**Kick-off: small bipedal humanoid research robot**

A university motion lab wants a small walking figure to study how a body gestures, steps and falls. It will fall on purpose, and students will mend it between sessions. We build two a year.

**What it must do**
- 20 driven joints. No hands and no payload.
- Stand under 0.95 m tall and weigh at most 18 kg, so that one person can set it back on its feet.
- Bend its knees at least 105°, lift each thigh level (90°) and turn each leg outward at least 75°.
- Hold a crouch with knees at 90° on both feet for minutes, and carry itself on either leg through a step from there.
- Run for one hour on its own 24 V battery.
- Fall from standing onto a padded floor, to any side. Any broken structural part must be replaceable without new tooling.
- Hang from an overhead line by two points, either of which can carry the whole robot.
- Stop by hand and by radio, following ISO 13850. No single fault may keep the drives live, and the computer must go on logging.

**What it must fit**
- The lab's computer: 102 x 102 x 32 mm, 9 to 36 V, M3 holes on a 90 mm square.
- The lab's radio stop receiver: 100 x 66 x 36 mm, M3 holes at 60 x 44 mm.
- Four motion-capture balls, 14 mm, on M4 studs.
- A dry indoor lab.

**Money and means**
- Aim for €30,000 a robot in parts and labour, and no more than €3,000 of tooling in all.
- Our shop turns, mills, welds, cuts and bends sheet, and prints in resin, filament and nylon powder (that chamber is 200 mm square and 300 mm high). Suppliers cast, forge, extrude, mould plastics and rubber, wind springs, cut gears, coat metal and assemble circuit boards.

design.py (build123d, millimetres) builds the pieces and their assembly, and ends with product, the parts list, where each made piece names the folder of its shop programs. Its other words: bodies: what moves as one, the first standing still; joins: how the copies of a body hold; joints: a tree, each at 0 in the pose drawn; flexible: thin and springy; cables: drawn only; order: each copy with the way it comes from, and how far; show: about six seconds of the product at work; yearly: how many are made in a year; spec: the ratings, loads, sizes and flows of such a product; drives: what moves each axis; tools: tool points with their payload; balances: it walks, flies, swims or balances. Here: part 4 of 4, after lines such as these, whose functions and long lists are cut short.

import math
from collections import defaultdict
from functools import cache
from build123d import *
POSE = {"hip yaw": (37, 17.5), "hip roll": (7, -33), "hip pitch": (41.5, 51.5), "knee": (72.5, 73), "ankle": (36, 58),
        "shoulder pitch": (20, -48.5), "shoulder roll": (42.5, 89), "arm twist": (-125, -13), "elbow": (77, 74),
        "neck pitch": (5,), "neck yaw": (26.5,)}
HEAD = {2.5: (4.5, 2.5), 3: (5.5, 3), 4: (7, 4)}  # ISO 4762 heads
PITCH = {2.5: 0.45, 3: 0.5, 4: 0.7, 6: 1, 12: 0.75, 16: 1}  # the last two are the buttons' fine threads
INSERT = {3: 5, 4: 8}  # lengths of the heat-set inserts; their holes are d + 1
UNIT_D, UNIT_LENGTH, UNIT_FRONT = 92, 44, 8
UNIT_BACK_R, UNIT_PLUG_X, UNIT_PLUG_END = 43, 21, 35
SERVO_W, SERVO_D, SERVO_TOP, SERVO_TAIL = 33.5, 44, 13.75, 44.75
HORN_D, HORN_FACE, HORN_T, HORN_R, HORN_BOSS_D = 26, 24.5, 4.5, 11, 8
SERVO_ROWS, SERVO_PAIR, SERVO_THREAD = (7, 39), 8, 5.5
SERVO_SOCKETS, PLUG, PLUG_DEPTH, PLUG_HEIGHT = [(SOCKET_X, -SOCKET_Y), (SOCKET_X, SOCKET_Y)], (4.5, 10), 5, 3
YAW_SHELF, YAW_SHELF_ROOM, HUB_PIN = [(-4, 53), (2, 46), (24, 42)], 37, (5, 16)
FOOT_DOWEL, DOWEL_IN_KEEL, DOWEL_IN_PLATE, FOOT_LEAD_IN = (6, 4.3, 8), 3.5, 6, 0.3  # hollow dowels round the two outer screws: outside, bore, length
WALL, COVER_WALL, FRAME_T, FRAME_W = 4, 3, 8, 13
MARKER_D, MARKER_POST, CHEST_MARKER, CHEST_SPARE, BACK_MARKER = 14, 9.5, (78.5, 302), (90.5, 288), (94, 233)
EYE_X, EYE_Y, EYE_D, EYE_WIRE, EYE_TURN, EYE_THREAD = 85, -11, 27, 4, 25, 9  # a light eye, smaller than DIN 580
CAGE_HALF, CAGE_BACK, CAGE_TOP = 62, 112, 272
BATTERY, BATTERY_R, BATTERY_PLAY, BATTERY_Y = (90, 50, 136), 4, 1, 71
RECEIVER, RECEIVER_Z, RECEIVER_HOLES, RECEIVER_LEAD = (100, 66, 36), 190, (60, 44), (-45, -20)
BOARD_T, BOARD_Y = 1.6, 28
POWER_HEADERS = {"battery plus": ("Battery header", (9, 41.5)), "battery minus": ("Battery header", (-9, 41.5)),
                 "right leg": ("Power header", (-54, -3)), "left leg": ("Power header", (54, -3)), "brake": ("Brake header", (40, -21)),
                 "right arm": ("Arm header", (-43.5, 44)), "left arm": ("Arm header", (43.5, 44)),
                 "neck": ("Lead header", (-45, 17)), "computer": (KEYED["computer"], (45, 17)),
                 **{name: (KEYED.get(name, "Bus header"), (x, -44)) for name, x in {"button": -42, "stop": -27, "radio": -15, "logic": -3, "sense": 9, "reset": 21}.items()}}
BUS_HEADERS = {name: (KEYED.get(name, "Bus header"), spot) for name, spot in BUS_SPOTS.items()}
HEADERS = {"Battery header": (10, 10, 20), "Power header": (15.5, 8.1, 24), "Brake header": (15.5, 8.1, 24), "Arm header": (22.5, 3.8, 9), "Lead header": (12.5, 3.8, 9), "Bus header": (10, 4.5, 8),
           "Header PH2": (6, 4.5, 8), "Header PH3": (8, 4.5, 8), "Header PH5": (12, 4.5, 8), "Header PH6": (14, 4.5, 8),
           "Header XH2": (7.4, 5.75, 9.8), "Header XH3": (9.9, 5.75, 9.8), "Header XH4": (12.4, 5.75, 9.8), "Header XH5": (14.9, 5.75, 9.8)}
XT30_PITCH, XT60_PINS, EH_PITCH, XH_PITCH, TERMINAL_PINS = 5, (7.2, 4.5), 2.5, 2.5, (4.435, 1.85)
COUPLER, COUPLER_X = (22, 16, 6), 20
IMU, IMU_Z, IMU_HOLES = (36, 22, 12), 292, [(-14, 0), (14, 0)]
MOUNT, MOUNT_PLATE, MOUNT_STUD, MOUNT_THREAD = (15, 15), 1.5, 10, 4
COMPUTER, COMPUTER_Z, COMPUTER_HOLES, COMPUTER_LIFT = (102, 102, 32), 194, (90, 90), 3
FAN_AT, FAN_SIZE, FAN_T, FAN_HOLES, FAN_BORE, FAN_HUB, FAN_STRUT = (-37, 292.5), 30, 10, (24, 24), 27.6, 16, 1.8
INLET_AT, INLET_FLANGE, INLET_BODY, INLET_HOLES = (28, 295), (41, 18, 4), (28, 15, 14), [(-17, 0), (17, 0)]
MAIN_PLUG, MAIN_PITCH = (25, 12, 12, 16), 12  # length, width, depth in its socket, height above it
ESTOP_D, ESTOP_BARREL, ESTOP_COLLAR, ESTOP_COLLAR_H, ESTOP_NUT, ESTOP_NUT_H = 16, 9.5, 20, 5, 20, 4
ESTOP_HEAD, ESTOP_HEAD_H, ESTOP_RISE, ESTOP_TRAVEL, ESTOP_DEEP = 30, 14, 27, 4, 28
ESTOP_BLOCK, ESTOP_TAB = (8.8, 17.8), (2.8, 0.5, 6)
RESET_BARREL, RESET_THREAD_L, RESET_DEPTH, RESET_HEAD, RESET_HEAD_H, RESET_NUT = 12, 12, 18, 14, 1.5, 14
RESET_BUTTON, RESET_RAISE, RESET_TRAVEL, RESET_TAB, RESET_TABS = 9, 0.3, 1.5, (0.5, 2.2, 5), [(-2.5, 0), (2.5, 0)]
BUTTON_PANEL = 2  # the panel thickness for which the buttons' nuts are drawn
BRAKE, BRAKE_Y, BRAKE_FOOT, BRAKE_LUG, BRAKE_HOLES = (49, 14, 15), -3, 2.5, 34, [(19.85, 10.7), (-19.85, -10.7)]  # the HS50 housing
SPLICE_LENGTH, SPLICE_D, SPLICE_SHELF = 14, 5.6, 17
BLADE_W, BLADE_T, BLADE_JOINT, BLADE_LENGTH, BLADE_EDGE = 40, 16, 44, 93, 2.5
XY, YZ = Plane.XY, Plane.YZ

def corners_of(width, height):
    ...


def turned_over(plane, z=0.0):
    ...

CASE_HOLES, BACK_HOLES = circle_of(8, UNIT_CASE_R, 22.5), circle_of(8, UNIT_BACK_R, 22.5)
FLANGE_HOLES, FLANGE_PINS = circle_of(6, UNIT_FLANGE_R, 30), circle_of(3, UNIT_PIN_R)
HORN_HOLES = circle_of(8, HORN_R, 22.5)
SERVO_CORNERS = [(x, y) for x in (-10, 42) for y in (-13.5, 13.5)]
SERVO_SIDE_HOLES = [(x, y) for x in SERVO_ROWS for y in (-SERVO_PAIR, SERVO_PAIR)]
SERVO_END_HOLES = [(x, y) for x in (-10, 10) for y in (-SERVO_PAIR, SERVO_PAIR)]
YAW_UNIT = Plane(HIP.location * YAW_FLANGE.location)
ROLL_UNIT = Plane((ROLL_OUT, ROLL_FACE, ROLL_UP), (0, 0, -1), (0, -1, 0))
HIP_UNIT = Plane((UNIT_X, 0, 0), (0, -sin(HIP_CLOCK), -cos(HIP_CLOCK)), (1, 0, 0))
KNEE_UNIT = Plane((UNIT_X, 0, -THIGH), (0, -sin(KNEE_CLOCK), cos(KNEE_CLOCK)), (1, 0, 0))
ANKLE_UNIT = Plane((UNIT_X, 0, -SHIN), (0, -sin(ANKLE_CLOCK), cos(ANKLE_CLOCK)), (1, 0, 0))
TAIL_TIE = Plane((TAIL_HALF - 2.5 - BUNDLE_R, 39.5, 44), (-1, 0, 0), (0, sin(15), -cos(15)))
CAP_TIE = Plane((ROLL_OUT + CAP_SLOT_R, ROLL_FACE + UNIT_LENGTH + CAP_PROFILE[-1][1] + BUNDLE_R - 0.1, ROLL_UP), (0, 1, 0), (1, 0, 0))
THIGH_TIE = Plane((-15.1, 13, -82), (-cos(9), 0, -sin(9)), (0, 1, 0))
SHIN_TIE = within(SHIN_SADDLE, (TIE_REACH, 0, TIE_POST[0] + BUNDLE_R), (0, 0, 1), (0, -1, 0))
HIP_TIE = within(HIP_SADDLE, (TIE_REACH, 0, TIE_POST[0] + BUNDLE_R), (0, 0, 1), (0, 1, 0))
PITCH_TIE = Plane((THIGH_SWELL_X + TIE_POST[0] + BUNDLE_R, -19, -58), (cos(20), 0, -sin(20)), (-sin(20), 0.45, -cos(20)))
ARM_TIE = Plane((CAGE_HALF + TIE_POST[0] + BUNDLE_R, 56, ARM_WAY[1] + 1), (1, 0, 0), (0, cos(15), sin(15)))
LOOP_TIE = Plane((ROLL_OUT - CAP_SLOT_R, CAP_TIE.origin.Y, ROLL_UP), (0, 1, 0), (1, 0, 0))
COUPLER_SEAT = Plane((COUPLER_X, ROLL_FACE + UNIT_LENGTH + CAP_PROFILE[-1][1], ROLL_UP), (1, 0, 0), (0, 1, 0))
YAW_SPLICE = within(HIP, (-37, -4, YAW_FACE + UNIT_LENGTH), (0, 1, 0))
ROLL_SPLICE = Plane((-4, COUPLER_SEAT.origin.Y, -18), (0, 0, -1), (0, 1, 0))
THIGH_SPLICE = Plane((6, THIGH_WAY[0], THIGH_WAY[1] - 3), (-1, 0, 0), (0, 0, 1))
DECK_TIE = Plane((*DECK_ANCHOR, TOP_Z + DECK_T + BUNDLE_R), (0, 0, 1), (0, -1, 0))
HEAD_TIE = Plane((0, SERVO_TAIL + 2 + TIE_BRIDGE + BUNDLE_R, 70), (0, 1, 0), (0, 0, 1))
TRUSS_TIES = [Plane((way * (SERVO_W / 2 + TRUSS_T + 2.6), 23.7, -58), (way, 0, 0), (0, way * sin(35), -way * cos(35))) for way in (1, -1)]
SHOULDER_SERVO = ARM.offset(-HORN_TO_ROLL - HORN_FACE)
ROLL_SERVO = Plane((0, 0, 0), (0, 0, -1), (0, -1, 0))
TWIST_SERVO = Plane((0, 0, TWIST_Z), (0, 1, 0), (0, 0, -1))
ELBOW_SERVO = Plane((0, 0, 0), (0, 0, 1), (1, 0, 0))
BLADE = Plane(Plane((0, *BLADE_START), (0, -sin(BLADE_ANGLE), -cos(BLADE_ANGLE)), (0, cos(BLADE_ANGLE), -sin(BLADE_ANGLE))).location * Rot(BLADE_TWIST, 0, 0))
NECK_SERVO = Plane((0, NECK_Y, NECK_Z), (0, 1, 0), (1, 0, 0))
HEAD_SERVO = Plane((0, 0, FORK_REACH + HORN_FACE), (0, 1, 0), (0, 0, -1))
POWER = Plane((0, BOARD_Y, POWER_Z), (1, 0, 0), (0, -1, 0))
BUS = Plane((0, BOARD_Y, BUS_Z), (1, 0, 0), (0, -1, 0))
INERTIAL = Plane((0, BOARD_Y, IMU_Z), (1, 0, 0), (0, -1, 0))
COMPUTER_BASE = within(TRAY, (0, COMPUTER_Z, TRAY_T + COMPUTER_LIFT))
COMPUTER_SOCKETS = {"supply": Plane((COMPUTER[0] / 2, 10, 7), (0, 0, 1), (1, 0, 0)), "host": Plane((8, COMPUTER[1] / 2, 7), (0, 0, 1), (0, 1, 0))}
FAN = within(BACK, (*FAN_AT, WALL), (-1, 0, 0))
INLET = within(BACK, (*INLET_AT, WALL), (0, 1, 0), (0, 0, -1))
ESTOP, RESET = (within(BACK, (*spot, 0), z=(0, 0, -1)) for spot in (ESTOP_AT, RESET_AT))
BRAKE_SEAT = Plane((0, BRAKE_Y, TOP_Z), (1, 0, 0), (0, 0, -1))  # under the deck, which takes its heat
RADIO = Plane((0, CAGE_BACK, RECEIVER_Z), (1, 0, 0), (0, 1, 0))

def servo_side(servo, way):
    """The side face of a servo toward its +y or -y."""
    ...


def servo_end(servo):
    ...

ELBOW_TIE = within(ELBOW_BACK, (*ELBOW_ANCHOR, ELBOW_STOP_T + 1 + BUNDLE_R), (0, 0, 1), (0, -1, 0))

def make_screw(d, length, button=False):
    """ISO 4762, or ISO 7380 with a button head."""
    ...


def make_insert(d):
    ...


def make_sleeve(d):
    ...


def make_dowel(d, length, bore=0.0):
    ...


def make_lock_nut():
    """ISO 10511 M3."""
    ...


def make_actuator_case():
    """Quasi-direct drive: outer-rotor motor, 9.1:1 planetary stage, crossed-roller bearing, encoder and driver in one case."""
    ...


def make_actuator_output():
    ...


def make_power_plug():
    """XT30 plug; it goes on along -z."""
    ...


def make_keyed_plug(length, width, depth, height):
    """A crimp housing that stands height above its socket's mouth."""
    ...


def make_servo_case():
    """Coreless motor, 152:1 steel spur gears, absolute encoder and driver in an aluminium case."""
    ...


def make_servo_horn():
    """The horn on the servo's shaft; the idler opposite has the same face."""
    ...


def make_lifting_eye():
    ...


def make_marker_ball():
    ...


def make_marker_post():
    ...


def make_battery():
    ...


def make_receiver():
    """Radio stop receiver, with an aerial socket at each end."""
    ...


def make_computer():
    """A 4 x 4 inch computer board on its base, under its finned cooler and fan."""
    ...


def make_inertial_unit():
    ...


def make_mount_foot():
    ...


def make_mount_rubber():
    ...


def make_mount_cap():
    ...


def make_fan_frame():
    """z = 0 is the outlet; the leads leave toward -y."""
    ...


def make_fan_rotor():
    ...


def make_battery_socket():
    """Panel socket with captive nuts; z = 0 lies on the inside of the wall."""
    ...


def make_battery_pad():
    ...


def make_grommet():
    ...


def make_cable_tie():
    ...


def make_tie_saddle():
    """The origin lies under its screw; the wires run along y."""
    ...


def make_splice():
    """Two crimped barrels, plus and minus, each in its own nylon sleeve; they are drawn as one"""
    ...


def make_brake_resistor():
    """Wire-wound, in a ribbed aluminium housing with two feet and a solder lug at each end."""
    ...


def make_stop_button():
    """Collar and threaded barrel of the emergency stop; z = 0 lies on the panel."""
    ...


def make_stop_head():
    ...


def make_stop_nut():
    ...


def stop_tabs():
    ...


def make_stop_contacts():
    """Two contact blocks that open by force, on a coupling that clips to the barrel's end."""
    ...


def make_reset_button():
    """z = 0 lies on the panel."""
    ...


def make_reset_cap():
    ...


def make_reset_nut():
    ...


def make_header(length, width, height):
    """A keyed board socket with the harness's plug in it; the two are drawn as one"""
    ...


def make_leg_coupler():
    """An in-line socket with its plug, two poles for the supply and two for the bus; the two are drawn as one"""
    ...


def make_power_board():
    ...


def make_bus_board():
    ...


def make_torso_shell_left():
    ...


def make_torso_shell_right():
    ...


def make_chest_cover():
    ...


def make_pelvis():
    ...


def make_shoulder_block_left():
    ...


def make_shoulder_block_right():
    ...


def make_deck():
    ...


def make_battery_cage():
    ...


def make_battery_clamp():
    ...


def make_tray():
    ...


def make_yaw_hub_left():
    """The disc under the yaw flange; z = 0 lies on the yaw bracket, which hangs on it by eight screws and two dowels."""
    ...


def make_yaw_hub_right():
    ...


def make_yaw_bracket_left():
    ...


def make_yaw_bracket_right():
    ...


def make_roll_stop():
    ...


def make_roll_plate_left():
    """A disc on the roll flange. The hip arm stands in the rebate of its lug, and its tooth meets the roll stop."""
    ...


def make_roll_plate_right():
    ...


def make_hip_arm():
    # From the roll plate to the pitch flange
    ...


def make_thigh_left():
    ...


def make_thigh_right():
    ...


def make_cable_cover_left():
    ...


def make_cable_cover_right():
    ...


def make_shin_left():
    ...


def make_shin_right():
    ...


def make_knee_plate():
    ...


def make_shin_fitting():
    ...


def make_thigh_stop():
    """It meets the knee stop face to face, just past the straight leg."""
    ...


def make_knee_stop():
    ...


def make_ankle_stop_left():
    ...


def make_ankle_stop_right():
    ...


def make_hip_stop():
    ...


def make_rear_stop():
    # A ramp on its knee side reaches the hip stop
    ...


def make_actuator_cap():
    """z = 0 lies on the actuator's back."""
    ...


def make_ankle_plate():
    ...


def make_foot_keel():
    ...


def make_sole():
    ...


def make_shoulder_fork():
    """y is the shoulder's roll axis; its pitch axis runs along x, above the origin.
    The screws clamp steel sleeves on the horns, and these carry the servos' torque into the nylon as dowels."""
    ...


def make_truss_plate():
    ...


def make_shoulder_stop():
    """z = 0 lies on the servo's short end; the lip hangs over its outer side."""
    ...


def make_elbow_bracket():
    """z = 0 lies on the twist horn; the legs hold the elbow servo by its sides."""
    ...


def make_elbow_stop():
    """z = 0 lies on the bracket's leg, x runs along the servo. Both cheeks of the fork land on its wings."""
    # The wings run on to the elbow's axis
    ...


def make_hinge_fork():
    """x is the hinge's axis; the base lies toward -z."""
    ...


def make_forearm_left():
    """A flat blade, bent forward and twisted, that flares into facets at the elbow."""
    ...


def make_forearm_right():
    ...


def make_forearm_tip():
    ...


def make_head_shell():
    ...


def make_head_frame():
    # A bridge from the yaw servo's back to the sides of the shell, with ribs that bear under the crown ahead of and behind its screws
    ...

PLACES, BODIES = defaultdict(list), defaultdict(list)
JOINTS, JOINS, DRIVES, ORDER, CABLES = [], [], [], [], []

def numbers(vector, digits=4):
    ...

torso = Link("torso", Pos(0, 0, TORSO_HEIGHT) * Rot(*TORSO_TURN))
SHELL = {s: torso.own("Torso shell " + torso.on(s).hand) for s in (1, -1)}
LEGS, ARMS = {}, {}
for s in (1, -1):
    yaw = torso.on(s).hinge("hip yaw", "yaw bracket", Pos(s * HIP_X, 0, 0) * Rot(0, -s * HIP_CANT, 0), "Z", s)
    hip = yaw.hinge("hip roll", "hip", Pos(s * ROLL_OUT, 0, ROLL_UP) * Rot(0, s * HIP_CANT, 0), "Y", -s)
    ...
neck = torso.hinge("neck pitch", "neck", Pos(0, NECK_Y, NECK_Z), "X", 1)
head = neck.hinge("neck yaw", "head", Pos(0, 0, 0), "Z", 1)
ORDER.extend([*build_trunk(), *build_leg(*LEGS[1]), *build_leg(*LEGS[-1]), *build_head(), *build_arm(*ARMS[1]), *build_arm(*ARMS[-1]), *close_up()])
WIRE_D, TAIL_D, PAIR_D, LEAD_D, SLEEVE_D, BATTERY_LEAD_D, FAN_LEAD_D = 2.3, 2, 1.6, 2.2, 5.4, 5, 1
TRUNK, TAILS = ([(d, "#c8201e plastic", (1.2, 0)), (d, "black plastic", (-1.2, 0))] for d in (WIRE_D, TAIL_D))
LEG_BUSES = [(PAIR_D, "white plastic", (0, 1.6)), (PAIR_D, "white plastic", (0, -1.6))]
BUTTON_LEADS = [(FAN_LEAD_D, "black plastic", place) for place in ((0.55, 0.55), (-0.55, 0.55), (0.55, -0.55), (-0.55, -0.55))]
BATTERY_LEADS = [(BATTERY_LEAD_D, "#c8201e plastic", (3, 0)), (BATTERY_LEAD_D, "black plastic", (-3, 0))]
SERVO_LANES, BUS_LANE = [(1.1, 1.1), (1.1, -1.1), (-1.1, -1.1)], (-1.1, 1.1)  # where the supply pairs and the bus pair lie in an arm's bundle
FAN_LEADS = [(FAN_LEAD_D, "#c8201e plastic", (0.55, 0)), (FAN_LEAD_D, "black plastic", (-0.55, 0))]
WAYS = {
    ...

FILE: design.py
    "sense": [(9, 0, 141), (2, -10, 195), (-1, -2, 228)],
    "computer": [(56, -4, 198), (63, -15, 203), (63, -28, 204)],
    "host": [(9, 2, 247), (6, -21, 260)],
    "inertial": [(5, 2, 279)],
    "fan": [(-38, 33, 313), (-33, 22, 312), (-20, 14, 292), (-17, 8, 262)],
}


def on(link, *ways):
    return [(link, link.point(p), None) for way in ways for p in WAYS[way]]


def leaving(link, plane, place, heading=(0, 0, 1)):
    """Where a wire leaves a terminal, and which way."""
    return link, link.point(plane.from_local_coords(place)), link.way(plane.from_local_coords(heading) - plane.origin).normalized()


def tied(link, plane):
    return [leaving(link, plane, (0, 0, 0))]


def headed(stations):
    """A station without a heading takes that of the arc through its neighbours."""
    out = []
    for k, (link, at, heading) in enumerate(stations):
        if heading is None:
            back, ahead = at - stations[k - 1][1], stations[k + 1][1] - at
            heading = (back.normalized() * ahead.length + ahead.normalized() * back.length).normalized()
        out.append((link, at, heading))
    return out


def arriving(stations):
    return [(link, at, None if heading is None else -heading) for link, at, heading in reversed(stations)]


def lay(d, finish, stations):
    CABLES.append({"d": d, "finish": finish, "through": [[link.name, numbers(at, 2), numbers(heading, 3)] for link, at, heading in headed(stations)]})


def lanes(before, run, after, across):
    """Gives the stations of a wire that lies at (u, v) in a bundle along this run."""
    run = headed([before, *run, after])[1:-1]
    last = run[0][2]
    across, frames = (across - last * across.dot(last)).normalized(), []
    for link, at, heading in run:
        across, last = across - (last + heading) * (across.dot(heading) / (1 + last.dot(heading))), heading
        frames.append((link, at, heading, across))
    return lambda u, v: [(link, at + side * u + heading.cross(side) * v, heading) for link, at, heading, side in frames]


def harness(wires, starts, run, ends, sleeved=None):
    """Wires side by side along one run, each from its own terminal to its own terminal; a stretch of the run may be sleeved."""
    lane = lanes(starts[0][-1], run, ends[0][-1], starts[0][-1][1] - starts[1][-1][1])
    for (d, finish, place), start, end in zip(wires, starts, ends):
        lay(d, finish, [*start, *lane(*place), *arriving(end)])
    if sleeved:
        lay(SLEEVE_D, "black rubber", lane(0, 0)[sleeved])


def power_end(link, name, shift=0.0):
    kind, (x, y) = POWER_HEADERS[name]
    return [leaving(link, POWER, (x + shift, y, BOARD_T + HEADERS[kind][2]))]


def bus_end(link, name, shift=0.0):
    kind, (x, y) = BUS_HEADERS[name]
    return [leaving(link, BUS, (x + shift, y, BOARD_T + HEADERS[kind][2]))]


def unit_ends(link, seat):
    """The two cups of a leg actuator's power plug: plus at its square side and minus at its bevelled side, in either leg."""
    return [[leaving(link, turned_over(seat, -UNIT_LENGTH), (UNIT_PLUG_END, link.side * y, 2.7), (1, 0, 0))] for y in (XT30_PITCH / 2, -XT30_PITCH / 2)]


def unit_bus(link, seat, way):
    """The signal plug by which the bus comes to a leg actuator (-1), or goes on (1)."""
    back = turned_over(seat, -UNIT_LENGTH)
    return [leaving(link, back, (UNIT_PLUG_X + 3.5, 11 * way, 2), (1, -0.25 * way, 0)), leaving(link, back, (UNIT_PLUG_END + 1, 7 * way, 1.1), (1, -0.2 * way, 0))]


def splice_ends(link, seat, way, aside=0.0, up=0.0):
    """Where a pair of wires lies in the two barrels, at the end toward the battery (-1) or away from it (1)."""
    return [[leaving(link, seat, (way * SPLICE_LENGTH / 2, y + aside, SPLICE_D / 2 + up), (way, 0, 0))] for y in (XT30_PITCH / 2, -XT30_PITCH / 2)]


def coupler_ends(link, way):
    return [[leaving(link, COUPLER_SEAT, (way * COUPLER[0] / 2, y, COUPLER[2] / 2), (way, 0, 0))] for y in (0.5, 0.5 + XT30_PITCH, -4.5)]


def servo_end_of(link, seat, socket, shift):
    """Poles 1 and 2 of a servo's plug take the supply and poles 3 and 4 the bus, in either arm."""
    x, y = SERVO_SOCKETS[socket]
    return [leaving(link, turned_over(seat, -SERVO_D / 2), (x, y + link.side * shift, PLUG_HEIGHT))]


def supply_in(link, seat):
    return servo_end_of(link, seat, 0, -EH_PITCH)


def bus_at(link, seat, socket):
    return servo_end_of(link, seat, socket, EH_PITCH)

def wire_leg(yaw, hip, thigh, shin, foot):
    side = torso.on(yaw.side)
    power = [power_end(side, "left leg", way * XT60_PINS[0] / 2) for way in (1, -1)]
    harness(TRUNK, power, on(side, "to yaw splice"), splice_ends(side, YAW_SPLICE, -1, up=1.1))
    harness(TAILS, splice_ends(side, YAW_SPLICE, -1, up=-1.1), on(side, "to yaw"), unit_ends(side, YAW_UNIT))
    lay(PAIR_D, "white plastic", bus_end(side, "left hip") + on(side, "bus to hip") + arriving(unit_bus(side, YAW_UNIT, -1)))
    # Over hip yaw, from the pelvis to the roll actuator's cap
    loop = on(side, "to tail") + tied(side, TAIL_TIE) + on(side, f"{yaw.hand} hip loop") + on(yaw, f"at {yaw.hand} roll") + tied(yaw, LOOP_TIE)
    *supply, lower_bus = coupler_ends(yaw, -1)
    harness(TRUNK + LEG_BUSES, [*splice_ends(side, YAW_SPLICE, 1), unit_bus(side, YAW_UNIT, 1) + on(side, "from yaw"), bus_end(side, "left leg") + on(side, "bus to leg")], loop,
            [*splice_ends(yaw, ROLL_SPLICE, -1, up=1.1), unit_bus(yaw, ROLL_UNIT, -1) + arriving(on(yaw, "bus to roll")), lower_bus], slice(-6, -1))
    harness(TAILS, splice_ends(yaw, ROLL_SPLICE, 1), on(yaw, "to roll plug"), unit_ends(yaw, ROLL_UNIT))
    for (d, finish, _), start, end in zip(TAILS, splice_ends(yaw, ROLL_SPLICE, -1, up=-1.1), supply):
        lay(d, finish, start + arriving(end))
    # One loop over hip roll and one over hip pitch, each tied at both ends
    loops = tied(yaw, CAP_TIE) + on(yaw, "roll loop") + on(hip, "on hip") + tied(hip, HIP_TIE) + on(thigh, "pitch loop") + tied(thigh, PITCH_TIE) + on(thigh, "into thigh")
    harness(TAILS + LEG_BUSES, coupler_ends(yaw, 1), loops, [*splice_ends(thigh, THIGH_SPLICE, -1), unit_bus(thigh, HIP_UNIT, -1) + arriving(on(thigh, "bus past splice"))], slice(0, -1))
    harness(TAILS, splice_ends(thigh, THIGH_SPLICE, 1, up=1.2), on(thigh, "to pitch"), unit_ends(thigh, HIP_UNIT))
    harness(TAILS, splice_ends(thigh, THIGH_SPLICE, 1, 1, -0.6), on(thigh, "to knee"), unit_ends(thigh, KNEE_UNIT))
    lay(PAIR_D, "white plastic", unit_bus(thigh, HIP_UNIT, 1) + on(thigh, "hip to knee") + arriving(unit_bus(thigh, KNEE_UNIT, -1)))
    # Over the knee to the ankle
    starts = splice_ends(thigh, THIGH_SPLICE, 1, -1, -0.6)
    loop = tied(thigh, THIGH_TIE) + on(thigh, "round thigh") + on(shin, "round shin") + tied(shin, SHIN_TIE) + on(shin, "to ankle")
    harness(TAILS + LEG_BUSES, [*starts, unit_bus(thigh, KNEE_UNIT, 1) + on(thigh, "from knee")], loop, [*unit_ends(shin, ANKLE_UNIT), unit_bus(shin, ANKLE_UNIT, -1)], slice(2, -2))


def wire_arm(shoulder, upper, lower, forearm):
    """Four supply pairs leave the power board, and each ends at its own servo; the bus pair goes from servo to servo."""
    side = torso.on(upper.side)
    pitch, roll, twist, elbow = (side, SHOULDER_SERVO), (upper, ROLL_SERVO), (upper, TWIST_SERVO), (lower, ELBOW_SERVO)
    feeds = [power_end(side, "left arm", (2 * k - 3) * EH_PITCH) for k in range(4)]
    lay(LEAD_D, "black plastic", feeds[0] + on(side, "supply to shoulder") + arriving(supply_in(*pitch)))
    lay(PAIR_D, "black plastic", bus_end(side, "left arm") + on(side, "bus to shoulder") + arriving(bus_at(*pitch, 0)))
    span = tied(side, ARM_TIE) + on(side, "behind shoulder", f"{upper.hand} shoulder loop") + on(upper, "at arm") + tied(upper, TRUSS_TIES[1])
    loop = lanes(on(side, "supply to arm")[-1], on(side, "from shoulder") + span + on(upper, "to roll"), supply_in(*roll)[0], side.way((0, 0, 1)))
    onward = lanes(bus_at(*twist, 1)[0], on(upper, "from twist") + tied(upper, TRUSS_TIES[0]) + on(upper, "along arm", f"{upper.hand} twist loop") + tied(lower, ELBOW_TIE) + on(lower, "to elbow"),
                   supply_in(*elbow)[0], upper.way((1, 0, 0)))
    ends = (arriving(supply_in(*roll)), on(upper, "supply to twist") + arriving(supply_in(*twist)), on(upper, "past twist") + onward(1.1, 0)[1:] + arriving(supply_in(*elbow)))
    for k, (feed, place, end) in enumerate(zip(feeds[1:], SERVO_LANES, ends)):
        lay(LEAD_D, "black plastic", feed + [(link, at + side.way((2.5 * k - 2.5, 0, 0)), None) for link, at, _ in on(side, "supply to arm")] + loop(*place) + end)
    for source, run, target in ((pitch, loop(*BUS_LANE), roll), (roll, on(upper, "to twist"), twist), (twist, onward(-1.1, 0), elbow)):
        lay(PAIR_D, "black plastic", bus_at(*source, 1) + run + arriving(bus_at(*target, 0)))


def wire_neck():
    pitch, turn = (torso, NECK_SERVO), (head, HEAD_SERVO)
    rise = lanes(power_end(torso, "neck")[0], on(torso, "supply to neck", "to neck"), supply_in(*pitch)[0], torso.way((1, 0, 0)))
    loop = lanes(bus_at(*pitch, 1)[0], tied(torso, DECK_TIE) + on(torso, "neck loop") + on(head, "in head") + tied(head, HEAD_TIE) + on(head, "to yaw servo"), supply_in(*turn)[0], torso.way((1, 0, 0)))
    lay(LEAD_D, "black plastic", power_end(torso, "neck", EH_PITCH) + rise(1.2, 0) + arriving(supply_in(*pitch)))
    lay(LEAD_D, "black plastic", power_end(torso, "neck", -EH_PITCH) + rise(-1.2, 0) + on(torso, "over deck") + loop(-1.1, 0) + arriving(supply_in(*turn)))
    lay(PAIR_D, "black plastic", bus_end(torso, "neck") + rise(0, 2)[-3:] + arriving(bus_at(*pitch, 0)))
    lay(PAIR_D, "black plastic", bus_at(*pitch, 1) + loop(1.1, 0) + arriving(bus_at(*turn, 0)))


def wire_trunk():
    shifts = MAIN_PITCH / 2, -MAIN_PITCH / 2
    harness(BATTERY_LEADS, [[leaving(torso, XY, (-14 - shift / 2, BATTERY_Y + 17, CAGE_TOP))] for shift in shifts], on(torso, "battery plug"),
            [[leaving(torso, INLET, (shift, 0, WALL + MAIN_PLUG[3]))] for shift in shifts])
    for (d, finish, _), shift, pole in zip(BATTERY_LEADS, shifts, ("battery plus", "battery minus")):
        lay(d, finish, [leaving(torso, INLET, (shift, 0, -INLET_BODY[2]), (0, 0, -1)), *on(torso, pole), *arriving(power_end(torso, pole))])
    harness(FAN_LEADS, [[leaving(torso, FAN, (way * 0.52, -FAN_SIZE / 2, 0.55), (0, -1, 0))] for way in (-1, 1)], on(torso, "fan"), [bus_end(torso, "fan", shift) for shift in (1, -1)])
    for way, pole in ((1, "brake plus"), (-1, "brake return")):
        lay(WIRE_D, "#c8201e plastic", [leaving(torso, BRAKE_SEAT, (way * BRAKE_LUG, 0, BRAKE[2] / 2)), *on(torso, pole), *arriving(power_end(torso, "brake", -way * XT60_PINS[0] / 2))])
    # One contact block of the stop button joins poles 1 and 3 of its plug (channel A), the other poles 2 and 4 (channel B)
    for name, seat, tabs, deep, poles in (("button", ESTOP, stop_tabs(), ESTOP_DEEP + ESTOP_TAB[2], (-2, 0, -1, 1)), ("reset", RESET, RESET_TABS, RESET_DEPTH + RESET_TAB[2], (-0.5, 0.5))):
        harness(BUTTON_LEADS, [[leaving(torso, seat, (*tab, -deep), (0, 0, -1))] for tab in tabs], on(torso, name), [power_end(torso, name, k * XH_PITCH) for k in poles])
    harness([(WIRE_D, "black plastic", place) for _, _, place in TRUNK], [[leaving(torso, RADIO, (RECEIVER_LEAD[0], RECEIVER_LEAD[1] + shift, 0), (0, 0, -1))] for shift in (1.2, -1.2)],
            on(torso, "radio"), [power_end(torso, "stop"), power_end(torso, "radio")])
    supply, host = ([leaving(torso, Plane(COMPUTER_BASE.location * face.location), (0, 0, PLUG_HEIGHT))] for face in COMPUTER_SOCKETS.values())
    for start, way, end in (
            (power_end(torso, "logic"), "logic", bus_end(torso, "supply")),
            (power_end(torso, "sense"), "sense", bus_end(torso, "sense")), (power_end(torso, "computer"), "computer", supply), (bus_end(torso, "host"), "host", host),
            (bus_end(torso, "inertial"), "inertial", [leaving(torso, INERTIAL, (0, 0, IMU[2] + PLUG_HEIGHT))])):
        lay(WIRE_D, "black plastic", start + on(torso, way) + arriving(end))


wire_neck()
wire_trunk()
for s in (1, -1):
    wire_leg(*LEGS[s])
    wire_arm(*ARMS[s])


def copies(name, piece):
    return [place * piece for place in PLACES[name]]


if __name__ == "__main__":
    assembly = Compound(children=[
        *copies("Torso shell left", make_torso_shell_left()),  # Torso shell left
        *copies("Torso shell right", make_torso_shell_right()),  # Torso shell right
        *copies("Pelvis", make_pelvis()),  # Pelvis
        *copies("Shoulder block left", make_shoulder_block_left()),  # Shoulder block left
        *copies("Shoulder block right", make_shoulder_block_right()),  # Shoulder block right
        *copies("Battery cage", make_battery_cage()),  # Battery cage
        *copies("Battery clamp", make_battery_clamp()),  # Battery clamp
        *copies("Electronics tray", make_tray()),  # Electronics tray
        *copies("Yaw bracket left", make_yaw_bracket_left()),  # Yaw bracket left
        *copies("Yaw bracket right", make_yaw_bracket_right()),  # Yaw bracket right
        *copies("Roll stop", make_roll_stop()),  # Roll stop
        *copies("Thigh left", make_thigh_left()),  # Thigh left
        *copies("Thigh right", make_thigh_right()),  # Thigh right
        *copies("Shin left", make_shin_left()),  # Shin left
        *copies("Shin right", make_shin_right()),  # Shin right
        *copies("Hip stop", make_hip_stop()),  # Hip stop
        *copies("Thigh stop", make_thigh_stop()),  # Thigh stop
        *copies("Knee stop", make_knee_stop()),  # Knee stop
        *copies("Ankle stop left", make_ankle_stop_left()),  # Ankle stop left
        *copies("Ankle stop right", make_ankle_stop_right()),  # Ankle stop right
        *copies("Rear stop", make_rear_stop()),  # Rear stop
        *copies("Actuator cap", make_actuator_cap()),  # Actuator cap
        *copies("Shoulder fork", make_shoulder_fork()),  # Shoulder fork
        *copies("Shoulder stop", make_shoulder_stop()),  # Shoulder stop
        *copies("Elbow stop", make_elbow_stop()),  # Elbow stop
        *copies("Forearm left", make_forearm_left()),  # Forearm left
        *copies("Forearm right", make_forearm_right()),  # Forearm right
        *copies("Forearm tip", make_forearm_tip()),  # Forearm tip
        *copies("Head frame", make_head_frame()),  # Head frame
        *copies("Chest cover", make_chest_cover()),  # Chest cover
        *copies("Head shell", make_head_shell()),  # Head shell
        *copies("Cable cover left", make_cable_cover_left()),  # Cable cover left
        *copies("Cable cover right", make_cable_cover_right()),  # Cable cover right
        *copies("Deck", make_deck()),  # Deck
        *copies("Yaw hub left", make_yaw_hub_left()),  # Yaw hub left
        *copies("Yaw hub right", make_yaw_hub_right()),  # Yaw hub right
        *copies("Roll plate left", make_roll_plate_left()),  # Roll plate left
        *copies("Roll plate right", make_roll_plate_right()),  # Roll plate right
        *copies("Hip arm", make_hip_arm()),  # Hip arm
        *copies("Knee plate", make_knee_plate()),  # Knee plate
        *copies("Shin fitting", make_shin_fitting()),  # Shin fitting
        *copies("Ankle plate", make_ankle_plate()),  # Ankle plate
        *copies("Foot keel", make_foot_keel()),  # Foot keel
        *copies("Sole", make_sole()),  # Sole
        *copies("Truss plate", make_truss_plate()),  # Truss plate
        *copies("Elbow bracket", make_elbow_bracket()),  # Elbow bracket
        *copies("Hinge fork", make_hinge_fork()),  # Hinge fork
        *copies("Power board", make_power_board()),  # Power board
        *copies("Bus board", make_bus_board()),  # Bus board
        *copies("Actuator case", make_actuator_case()),  # Actuator case
        *copies("Actuator output", make_actuator_output()),  # Actuator output
        *copies("Servo case", make_servo_case()),  # Servo case
        *copies("Servo horn", make_servo_horn()),  # Servo horn
        *copies("Idler", make_servo_horn()),  # Idler
        *copies("Power plug", make_power_plug()),  # Power plug
        *copies("Signal plug", make_keyed_plug(7, 8, 3, 5)),  # Signal plug
        *copies("Service plug", make_keyed_plug(7, 15, 3, 3.5)),  # Service plug
        *copies("Lead plug", make_keyed_plug(*PLUG, PLUG_DEPTH, PLUG_HEIGHT)),  # Lead plug
        *copies("Power header", make_header(*HEADERS["Power header"])),  # Power header
        *copies("Brake header", make_header(*HEADERS["Brake header"])),  # Brake header
        *copies("Battery header", make_header(*HEADERS["Battery header"])),  # Battery header
        *copies("Arm header", make_header(*HEADERS["Arm header"])),  # Arm header
        *copies("Lead header", make_header(*HEADERS["Lead header"])),  # Lead header
        *copies("Bus header", make_header(*HEADERS["Bus header"])),  # Bus header
        *copies("Header PH2", make_header(*HEADERS["Header PH2"])),  # Header PH2
        *copies("Header PH3", make_header(*HEADERS["Header PH3"])),  # Header PH3
        *copies("Header PH5", make_header(*HEADERS["Header PH5"])),  # Header PH5
        *copies("Header PH6", make_header(*HEADERS["Header PH6"])),  # Header PH6
        *copies("Header XH2", make_header(*HEADERS["Header XH2"])),  # Header XH2
        *copies("Header XH3", make_header(*HEADERS["Header XH3"])),  # Header XH3
        *copies("Header XH4", make_header(*HEADERS["Header XH4"])),  # Header XH4
        *copies("Header XH5", make_header(*HEADERS["Header XH5"])),  # Header XH5
        *copies("Leg coupler", make_leg_coupler()),  # Leg coupler
        *copies("Splice", make_splice()),  # Splice
        *copies("Tie saddle", make_tie_saddle()),  # Tie saddle
        *copies("Brake resistor", make_brake_resistor()),  # Brake resistor
        *copies("Stop button", make_stop_button()),  # Stop button
        *copies("Stop head", make_stop_head()),  # Stop head
        *copies("Stop nut", make_stop_nut()),  # Stop nut
        *copies("Stop contacts", make_stop_contacts()),  # Stop contacts
        *copies("Reset button", make_reset_button()),  # Reset button
        *copies("Reset cap", make_reset_cap()),  # Reset cap
        *copies("Reset nut", make_reset_nut()),  # Reset nut
        *copies("Battery", make_battery()),  # Battery
        *copies("Receiver", make_receiver()),  # Receiver
        *copies("Computer", make_computer()),  # Computer
        *copies("Inertial unit", make_inertial_unit()),  # Inertial unit
        *copies("Battery socket", make_battery_socket()),  # Battery socket
        *copies("Battery plug", make_keyed_plug(*MAIN_PLUG)),  # Battery plug
        *copies("Battery pad", make_battery_pad()),  # Battery pad
        *copies("Fan frame", make_fan_frame()),  # Fan frame
        *copies("Fan rotor", make_fan_rotor()),  # Fan rotor
        *copies("Mount foot", make_mount_foot()),  # Mount foot
        *copies("Mount rubber", make_mount_rubber()),  # Mount rubber
        *copies("Mount cap", make_mount_cap()),  # Mount cap
        *copies("Grommet", make_grommet()),  # Grommet
        *copies("Cable tie", make_cable_tie()),  # Cable tie
        *copies("Lock nut", make_lock_nut()),  # Lock nut
        *copies("Sleeve", make_sleeve(3)),  # Sleeve
        *copies("Horn sleeve", make_sleeve(2.5)),  # Horn sleeve
        *copies("Hub pin", make_dowel(*HUB_PIN)),  # Hub pin
        *copies("Foot dowel", make_dowel(FOOT_DOWEL[0], FOOT_DOWEL[2], FOOT_DOWEL[1])),  # Foot dowel
        *copies("Lifting eye", make_lifting_eye()),  # Lifting eye
        *copies("Marker post", make_marker_post()),  # Marker post
        *copies("Marker ball", make_marker_ball()),  # Marker ball
        *copies("Bright screw M2.5x12", make_screw(2.5, 12)),  # Bright screw M2.5x12
        *copies("Bright screw M2.5x8", make_screw(2.5, 8)),  # Bright screw M2.5x8
        *copies("Button screw M2.5x6", make_screw(2.5, 6, True)),  # Button screw M2.5x6
        *copies("Button screw M2.5x8", make_screw(2.5, 8, True)),  # Button screw M2.5x8
        *copies("Button screw M3x6", make_screw(3, 6, True)),  # Button screw M3x6
        *copies("Button screw M3x8", make_screw(3, 8, True)),  # Button screw M3x8
        *copies("Button screw M3x12", make_screw(3, 12, True)),  # Button screw M3x12
        *copies("Insert M3", make_insert(3)),  # Insert M3
        *copies("Insert M4", make_insert(4)),  # Insert M4
        *copies("Screw M2.5x6", make_screw(2.5, 6)),  # Screw M2.5x6
        *copies("Screw M2.5x8", make_screw(2.5, 8)),  # Screw M2.5x8
        *copies("Screw M3x10", make_screw(3, 10)),  # Screw M3x10
        *copies("Screw M3x12", make_screw(3, 12)),  # Screw M3x12
        *copies("Screw M3x16", make_screw(3, 16)),  # Screw M3x16
        *copies("Screw M3x20", make_screw(3, 20)),  # Screw M3x20
        *copies("Screw M3x25", make_screw(3, 25)),  # Screw M3x25
        *copies("Screw M3x35", make_screw(3, 35)),  # Screw M3x35
        *copies("Screw M3x8", make_screw(3, 8)),  # Screw M3x8
        *copies("Screw M4x10", make_screw(4, 10)),  # Screw M4x10
        *copies("Screw M4x12", make_screw(4, 12)),  # Screw M4x12
        *copies("Screw M4x20", make_screw(4, 20)),  # Screw M4x20
        *copies("Screw M4x30", make_screw(4, 30)),  # Screw M4x30
        *copies("Screw M4x8", make_screw(4, 8)),  # Screw M4x8
    ])


def made(folder, material, finish):
    return {"folder": folder, "material": material, "finish": finish}


def printed(name, finish="#2a2a2d plastic"):
    return made(name.lower().replace(" ", "_"), "PA12", finish)


def tapped(plane, spots, d, z0, z1):
    return [{"male": False, "d": d, "pitch": PITCH[d], "from": numbers(plane.from_local_coords((x, y, z0))), "to": numbers(plane.from_local_coords((x, y, z1)))} for x, y in spots]


def stud(d, z0, z1):
    return [{"male": True, "d": d, "pitch": PITCH[d], "from": [0, 0, z0], "to": [0, 0, z1]}]


def fastener(name):
    kind, size = name.rsplit(" ", 1)
    if kind == "Insert":
        return {"bought": f"INSERT {size}x{INSERT[int(size[1:])]}", "finish": "brass"}
    return {"bought": f"{'ISO7380' if kind == 'Button screw' else 'ISO4762'} {size}", "finish": "stainless steel" if kind == "Bright screw" else "blackened steel"}


ACTUATOR = "quasi-direct drive actuator 92 x 44 (Unitree A1 type), 24 V, planetary 9.1:1, 34 N m peak, RS-485, with encoder and driver"
SERVO = "bus servo 33.5 x 58.5 x 44 (Dynamixel XH540-V150 type), 24 V, 152:1, 4.8 N m peak, RS-485, with encoder and driver"
FAN_UNIT, BUFFER = "axial fan 30 x 30 x 10, 5 V, 7 m3/h", "rubber buffer mount 15 x 15 M4, stud 10 mm and tapped hole"
ESTOP_UNIT, RESET_UNIT = "emergency stop button 16 mm, 30 mm head, twist release, 2 NC", "panel push button 12 mm, momentary, flush, 2 A"
ANODISED, BLACK_ALUMINIUM = "black anodised", "#1f1f22 paint"
HORN_THREADS = tapped(XY, HORN_HOLES, 2.5, HORN_FACE, HORN_FACE - HORN_T)
PRINTS = ["Torso shell left", "Torso shell right", "Pelvis", "Shoulder block left", "Shoulder block right", "Battery cage", "Battery clamp", "Electronics tray",
          "Yaw bracket left", "Yaw bracket right", "Roll stop",
          "Thigh left", "Thigh right", "Shin left", "Shin right", "Hip stop", "Thigh stop", "Knee stop", "Ankle stop left", "Ankle stop right", "Rear stop", "Actuator cap",
          "Shoulder fork", "Shoulder stop", "Elbow stop", "Forearm left", "Forearm right", "Forearm tip", "Head frame"]

LIMBS = [(list(POSE)[:5], 0), (list(POSE)[:5], 1), (list(POSE)[5:9], 0), (list(POSE)[5:9], 1), (list(POSE)[9:], 0)]

SHOW = [(1.2, (10, 30, 15, 15, -10), (19, -35, 70, 100, 20), (20, 110, -100, 40), (-48, 89, -13, 74), (-15, -30)),
        (0.9, (45, 25, 75, 105, 30), (17.5, -35, 42, 62, 0), (80, 100, -10, 85), (-45, 89, -13, 74), (10, -45)),
        (0.9, (-5, 45, 0, 20, -35), (21, -35, 80, 110, 30), (100, 70, 20, 10), (0, 70, 30, 50), (25, 0)),
        (0.9, (45, 25, 75, 105, 30), (17.5, -35, 42, 62, 0), (80, 100, -10, 85), (-45, 89, -13, 74), (-10, 50)),
        (1.1, (25, 25, 30, 45, 0), (18, -34, 60, 85, 40), (20, 90, -110, 60), (-48, 89, -13, 74), (0, 40)),
        (1.2, *(tuple(POSE[joint][side] for joint in joints) for joints, side in LIMBS))]


def act(seconds, *limbs):
    hands = ("left ", "right ", "left ", "right ", "")
    return {"move": {hand + joint: angle - POSE[joint][side] for hand, (joints, side), angles in zip(hands, LIMBS, limbs) for joint, angle in zip(joints, angles)}, "seconds": seconds}


product = {
    "name": "Small bipedal humanoid research robot",
    "yearly": 2,
    "pieces": {
        **{name: printed(name) for name in PRINTS},
        **{name: printed(name, "#3a3a3e plastic") for name in ("Chest cover", "Head shell")},
        **{name: printed(name, "#141416 plastic") for name in ("Cable cover left", "Cable cover right")},
        "Deck": made("deck", "aluminium 6061-T6", ANODISED),
        "Yaw hub left": made("yaw_hub_left", "aluminium 6061-T6", ANODISED),
        "Yaw hub right": made("yaw_hub_right", "aluminium 6061-T6", ANODISED),
        "Roll plate left": made("roll_plate_left", "aluminium 6061-T6", ANODISED),
        "Roll plate right": made("roll_plate_right", "aluminium 6061-T6", ANODISED),
        "Hip arm": made("hip_arm", "aluminium 6061-T6", ANODISED),
        "Knee plate": made("knee_plate", "aluminium 6061-T6", "aluminium"),
        "Shin fitting": made("shin_fitting", "aluminium 6061-T6", "aluminium"),
        "Ankle plate": made("ankle_plate", "aluminium 6061-T6", "aluminium"),
        "Foot keel": made("foot_keel", "aluminium 6061-T6", "aluminium"),
        "Sole": made("sole", "foam", "#a39470 plastic"),
        "Truss plate": made("truss_plate", "aluminium 6061-T6", ANODISED),
        "Elbow bracket": made("elbow_bracket", "aluminium 5052-H32", ANODISED),
        "Hinge fork": made("hinge_fork", "aluminium 5052-H32", ANODISED),
        "Power board": made("power_board", "FR4", "green"),
        "Bus board": made("bus_board", "FR4", "green"),
        "Actuator case": {"bought": ACTUATOR, "material": "aluminium", "finish": BLACK_ALUMINIUM, "grams": 520,
                          "threads": tapped(XY, CASE_HOLES, 3, -UNIT_FRONT, -UNIT_FRONT - 9) + tapped(XY, BACK_HOLES, 2.5, HEAD[2.5][1] - UNIT_LENGTH, 13 - UNIT_LENGTH)},
        "Actuator output": {"bought": ACTUATOR, "material": "steel", "finish": "steel", "grams": 80, "threads": tapped(XY, FLANGE_HOLES, 4, 0, -9)},

        "Servo case": {"bought": SERVO, "material": "aluminium", "finish": BLACK_ALUMINIUM, "grams": 155,
                       "threads": tapped(XY, SERVO_CORNERS, 2.5, SERVO_D / 2 - 2, SERVO_D / 2 - 11) + tapped(XY, SERVO_CORNERS, 2.5, -SERVO_D / 2, SERVO_THREAD - SERVO_D / 2)
                       + [t for way in (-1, 1) for t in tapped(servo_side(XY, way), SERVO_SIDE_HOLES, 2.5, 0, -SERVO_THREAD)] + tapped(servo_end(XY), SERVO_END_HOLES, 2.5, 0, -SERVO_THREAD)},
        "Servo horn": {"bought": SERVO, "material": "aluminium", "finish": "aluminium", "grams": 8, "threads": HORN_THREADS},
        "Idler": {"bought": "servo idler set 26 mm with its bearing (HN13-I101 type)", "material": "aluminium", "finish": "aluminium", "grams": 8, "threads": HORN_THREADS},
        "Power plug": {"bought": "XT30 plug, 2 poles, 30 A peak", "material": "PA6", "finish": "#f0b418 plastic", "grams": 1.5},
        "Signal plug": {"bought": "crimp plug, 3 poles, 1.25 pitch, keyed", "material": "PA6", "finish": "white plastic", "grams": 0.3},
        "Service plug": {"bought": "blanking plug, 6 poles, 1.25 pitch, keyed", "material": "PA6", "finish": "white plastic", "grams": 0.4},
        "Lead plug": {"bought": "crimp plug JST EH, 4 poles, 3 A, keyed", "material": "PA6", "finish": "white plastic", "grams": 0.3},
        "Power header": {"bought": "XT60 board socket with plug, 30 A, 60 A peak", "material": "PA6", "finish": "#f0b418 plastic", "grams": 8},
        "Brake header": {"bought": "XT60 board connector with pins, and its lead connector with sockets, 30 A, 60 A peak", "material": "PA6", "finish": "#f0b418 plastic", "grams": 8},
        "Battery header": {"bought": "M5 board terminal (REDCUBE 74650195 type) with its angled ring lug, 85 A", "material": "brass", "finish": "tin", "grams": 11},
        "Arm header": {"bought": "JST EH board socket with plug, 8 poles, 3 A a pole", "material": "PA6", "finish": "white plastic", "grams": 1.3},
        "Lead header": {"bought": "JST EH board socket with plug, 4 poles, 3 A a pole", "material": "PA6", "finish": "white plastic", "grams": 0.7},
        "Leg coupler": {"bought": "XT30 (2+2) in-line socket with plug, 2 poles 30 A peak and 2 signal poles", "material": "PA6", "finish": "black plastic", "grams": 4},
        "Splice": {"bought": "pair of nylon-insulated parallel crimp splices, for 4 to 6 mm2 in all", "material": "PA6", "finish": "black plastic", "grams": 2},
        "Tie saddle": {"bought": "screw-on cable tie mount for M3, nylon", "material": "PA6", "finish": "black plastic", "grams": 0.5},
        "Brake resistor": {"bought": "braking resistor 0.47 ohm, wire-wound in an aluminium housing (HS50 type), 1250 J a pulse", "material": "aluminium", "finish": "aluminium", "grams": 32},
        "Stop button": {"bought": ESTOP_UNIT, "material": "PA6", "finish": "yellow plastic", "grams": 5, "threads": stud(ESTOP_D, -ESTOP_BARREL, -0.5)},
        "Stop head": {"bought": ESTOP_UNIT, "material": "PA6", "finish": "red plastic", "grams": 6},
        "Stop nut": {"bought": ESTOP_UNIT, "material": "PA6", "finish": "grey plastic", "grams": 1.5, "threads": tapped(XY, [(0, 0)], ESTOP_D, -BUTTON_PANEL, -BUTTON_PANEL - ESTOP_NUT_H)},
        "Stop contacts": {"bought": ESTOP_UNIT, "material": "PA6", "finish": "grey plastic", "grams": 5},
        "Reset button": {"bought": RESET_UNIT, "material": "stainless steel 304", "finish": "stainless steel", "grams": 5, "threads": stud(RESET_BARREL, -RESET_THREAD_L, 0)},
        "Reset cap": {"bought": RESET_UNIT, "material": "stainless steel 304", "finish": "stainless steel", "grams": 0.8},
        "Reset nut": {"bought": RESET_UNIT, "material": "nickel brass", "finish": "nickel", "grams": 1.1, "threads": tapped(XY, [(0, 0)], RESET_BARREL, -BUTTON_PANEL, -BUTTON_PANEL - 3)},
        "Bus header": {"bought": "JST PH board socket with plug, 4 poles, 2 A", "material": "PA6", "finish": "white plastic", "grams": 0.7},
        "Header PH2": {"bought": "JST PH board socket with plug, 2 poles, 2 A", "material": "PA6", "finish": "white plastic", "grams": 0.4},
        "Header PH3": {"bought": "JST PH board socket with plug, 3 poles, 2 A", "material": "PA6", "finish": "white plastic", "grams": 0.5},
        "Header PH5": {"bought": "JST PH board socket with plug, 5 poles, 2 A", "material": "PA6", "finish": "white plastic", "grams": 0.9},
        "Header PH6": {"bought": "JST PH board socket with plug, 6 poles, 2 A", "material": "PA6", "finish": "white plastic", "grams": 1},
        "Header XH2": {"bought": "JST XH board socket with plug, 2 poles, 3 A", "material": "PA6", "finish": "white plastic", "grams": 0.6},
        "Header XH3": {"bought": "JST XH board socket with plug, 3 poles, 3 A", "material": "PA6", "finish": "white plastic", "grams": 0.8},
        "Header XH4": {"bought": "JST XH board socket with plug, 4 poles, 3 A", "material": "PA6", "finish": "white plastic", "grams": 1},
        "Header XH5": {"bought": "JST XH board socket with plug, 5 poles, 3 A", "material": "PA6", "finish": "white plastic", "grams": 1.2},
        "Battery": {"bought": "lithium-ion battery pack 6S2P 21700, 90 x 50 x 136, 21.6 V 8.4 Ah, 90 A peak, with protection board, 60 A fuse and thermistor", "material": "ABS", "finish": "black plastic", "grams": 1030},
        "Receiver": {"bought": "radio emergency stop receiver 24 V 2 W with built-in aerial, two force-guided relay contacts 2 A", "material": "ABS", "finish": "black plastic", "grams": 210,
                     "threads": tapped(XY, corners_of(*RECEIVER_HOLES), 3, 0, 7)},
        "Computer": {"bought": "4 x 4 inch computer 9 to 36 V 25 W with cooler, fan and radio", "material": "aluminium", "finish": "dark grey paint", "grams": 380,
                     "threads": tapped(XY, corners_of(*COMPUTER_HOLES), 3, 0, 7)},
        "Inertial unit": {"bought": "inertial measurement module 5 V 0.4 W", "material": "aluminium", "finish": "#c8641e paint", "grams": 12},
        "Battery socket": {"bought": "panel socket, 2 poles of 8 mm (QS8 type), 110 A, with two M3 nuts", "material": "PA6", "finish": "black plastic", "grams": 24, "threads": tapped(XY, INLET_HOLES, 3, 0, -INLET_FLANGE[2])},
        "Battery plug": {"bought": "anti-spark plug, 2 poles of 8 mm (QS8 type), 110 A", "material": "PA6", "finish": "black plastic", "grams": 20},
        "Battery pad": {"bought": "self-adhesive foam strip 15 x 5, 70 long", "material": "foam", "finish": "black rubber", "grams": 0.8},
        "Fan frame": {"bought": FAN_UNIT, "material": "PBT-GF30", "finish": "black plastic", "grams": 5.2},
        "Fan rotor": {"bought": FAN_UNIT, "material": "PBT-GF30", "finish": "dark grey plastic", "grams": 3.6},
        "Mount foot": {"bought": BUFFER, "material": "zinc steel", "finish": "zinc steel", "grams": 2.9, "threads": stud(4, 0, -MOUNT_STUD)},
        "Mount rubber": {"bought": BUFFER, "material": "rubber", "finish": "black rubber", "grams": 2.4},
        "Mount cap": {"bought": BUFFER, "material": "zinc steel", "finish": "zinc steel", "grams": 2.3, "threads": tapped(XY, [(0, 0)], 4, MOUNT[1], MOUNT[1] - MOUNT_THREAD)},
        "Grommet": {"bought": "rubber grommet for a 18 mm hole, 18 x 14, 1.5 mm panel", "material": "rubber", "finish": "black rubber", "grams": 1.5, "flexible": True},
        "Cable tie": {"bought": "cable tie 2.5 x 100, nylon, 80 N", "material": "PA6", "finish": "black plastic", "grams": 0.3, "flexible": True},
        "Lock nut": {"bought": "ISO10511 M3", "finish": "zinc steel"},
        "Sleeve": {"bought": "headed compression limiter for M3, 5 x 5, bore 3.4, head 7.5 x 1, knurled", "material": "stainless steel 303", "finish": "blackened steel", "grams": 0.65},
        "Horn sleeve": {"bought": "headed compression limiter for M2.5, 4 x 4, bore 2.8, head 5.5 x 0.6, knurled", "material": "stainless steel 303", "finish": "blackened steel", "grams": 0.27},
        "Hub pin": {"bought": "ISO8734 5x16", "finish": "steel"},
        "Foot dowel": {"bought": "hollow dowel 6 x 4.3 x 8, ground", "material": "steel", "finish": "steel", "grams": 0.85},
        "Lifting eye": {"bought": "eye bolt M6 x 9, ring 27, stainless A4", "material": "stainless steel 316", "finish": "stainless steel", "grams": 17, "threads": stud(6, -EYE_THREAD, 0)},
        "Marker post": {"bought": "marker post 9.5 mm, two M4 studs", "material": "PA6", "finish": "black plastic", "grams": 1, "threads": stud(4, -6, 0) + stud(4, MARKER_POST, MARKER_POST + 5)},
        "Marker ball": {"bought": "reflective marker ball 14 mm, M4", "material": "ABS", "finish": "#c4c6cc plastic", "grams": 1.5, "threads": tapped(XY, [(0, 0)], 4, -6, 1)},
        **{name: fastener(name) for name in PLACES if name.startswith(("Screw", "Bright screw", "Button screw", "Insert"))},
    },
    "bodies": dict(BODIES),
    "joins": JOINS,
    "joints": JOINTS,
    "drives": DRIVES,
    "tools": [{"on": f"Forearm tip-{k + 1}", "at": numbers(ARMS[s][3].point(BLADE.from_local_coords((BLADE_LENGTH, 0, 0))), 1), "payload_kg": 0} for k, s in enumerate((1, -1))],
    "balances": True,
    "cables": CABLES,
    "order": ORDER,
    "show": [act(*step) for step in SHOW],
    "spec": {"grams": 16200, "volts": 24, "watts": 150, "run_hours": 1,  # the mean power is an estimate
             "loads": [{"on": f"Lifting eye-{k}", "newtons": 160, "way": numbers(torso.way((0, 0, 1)))} for k in (1, 2)]},
}
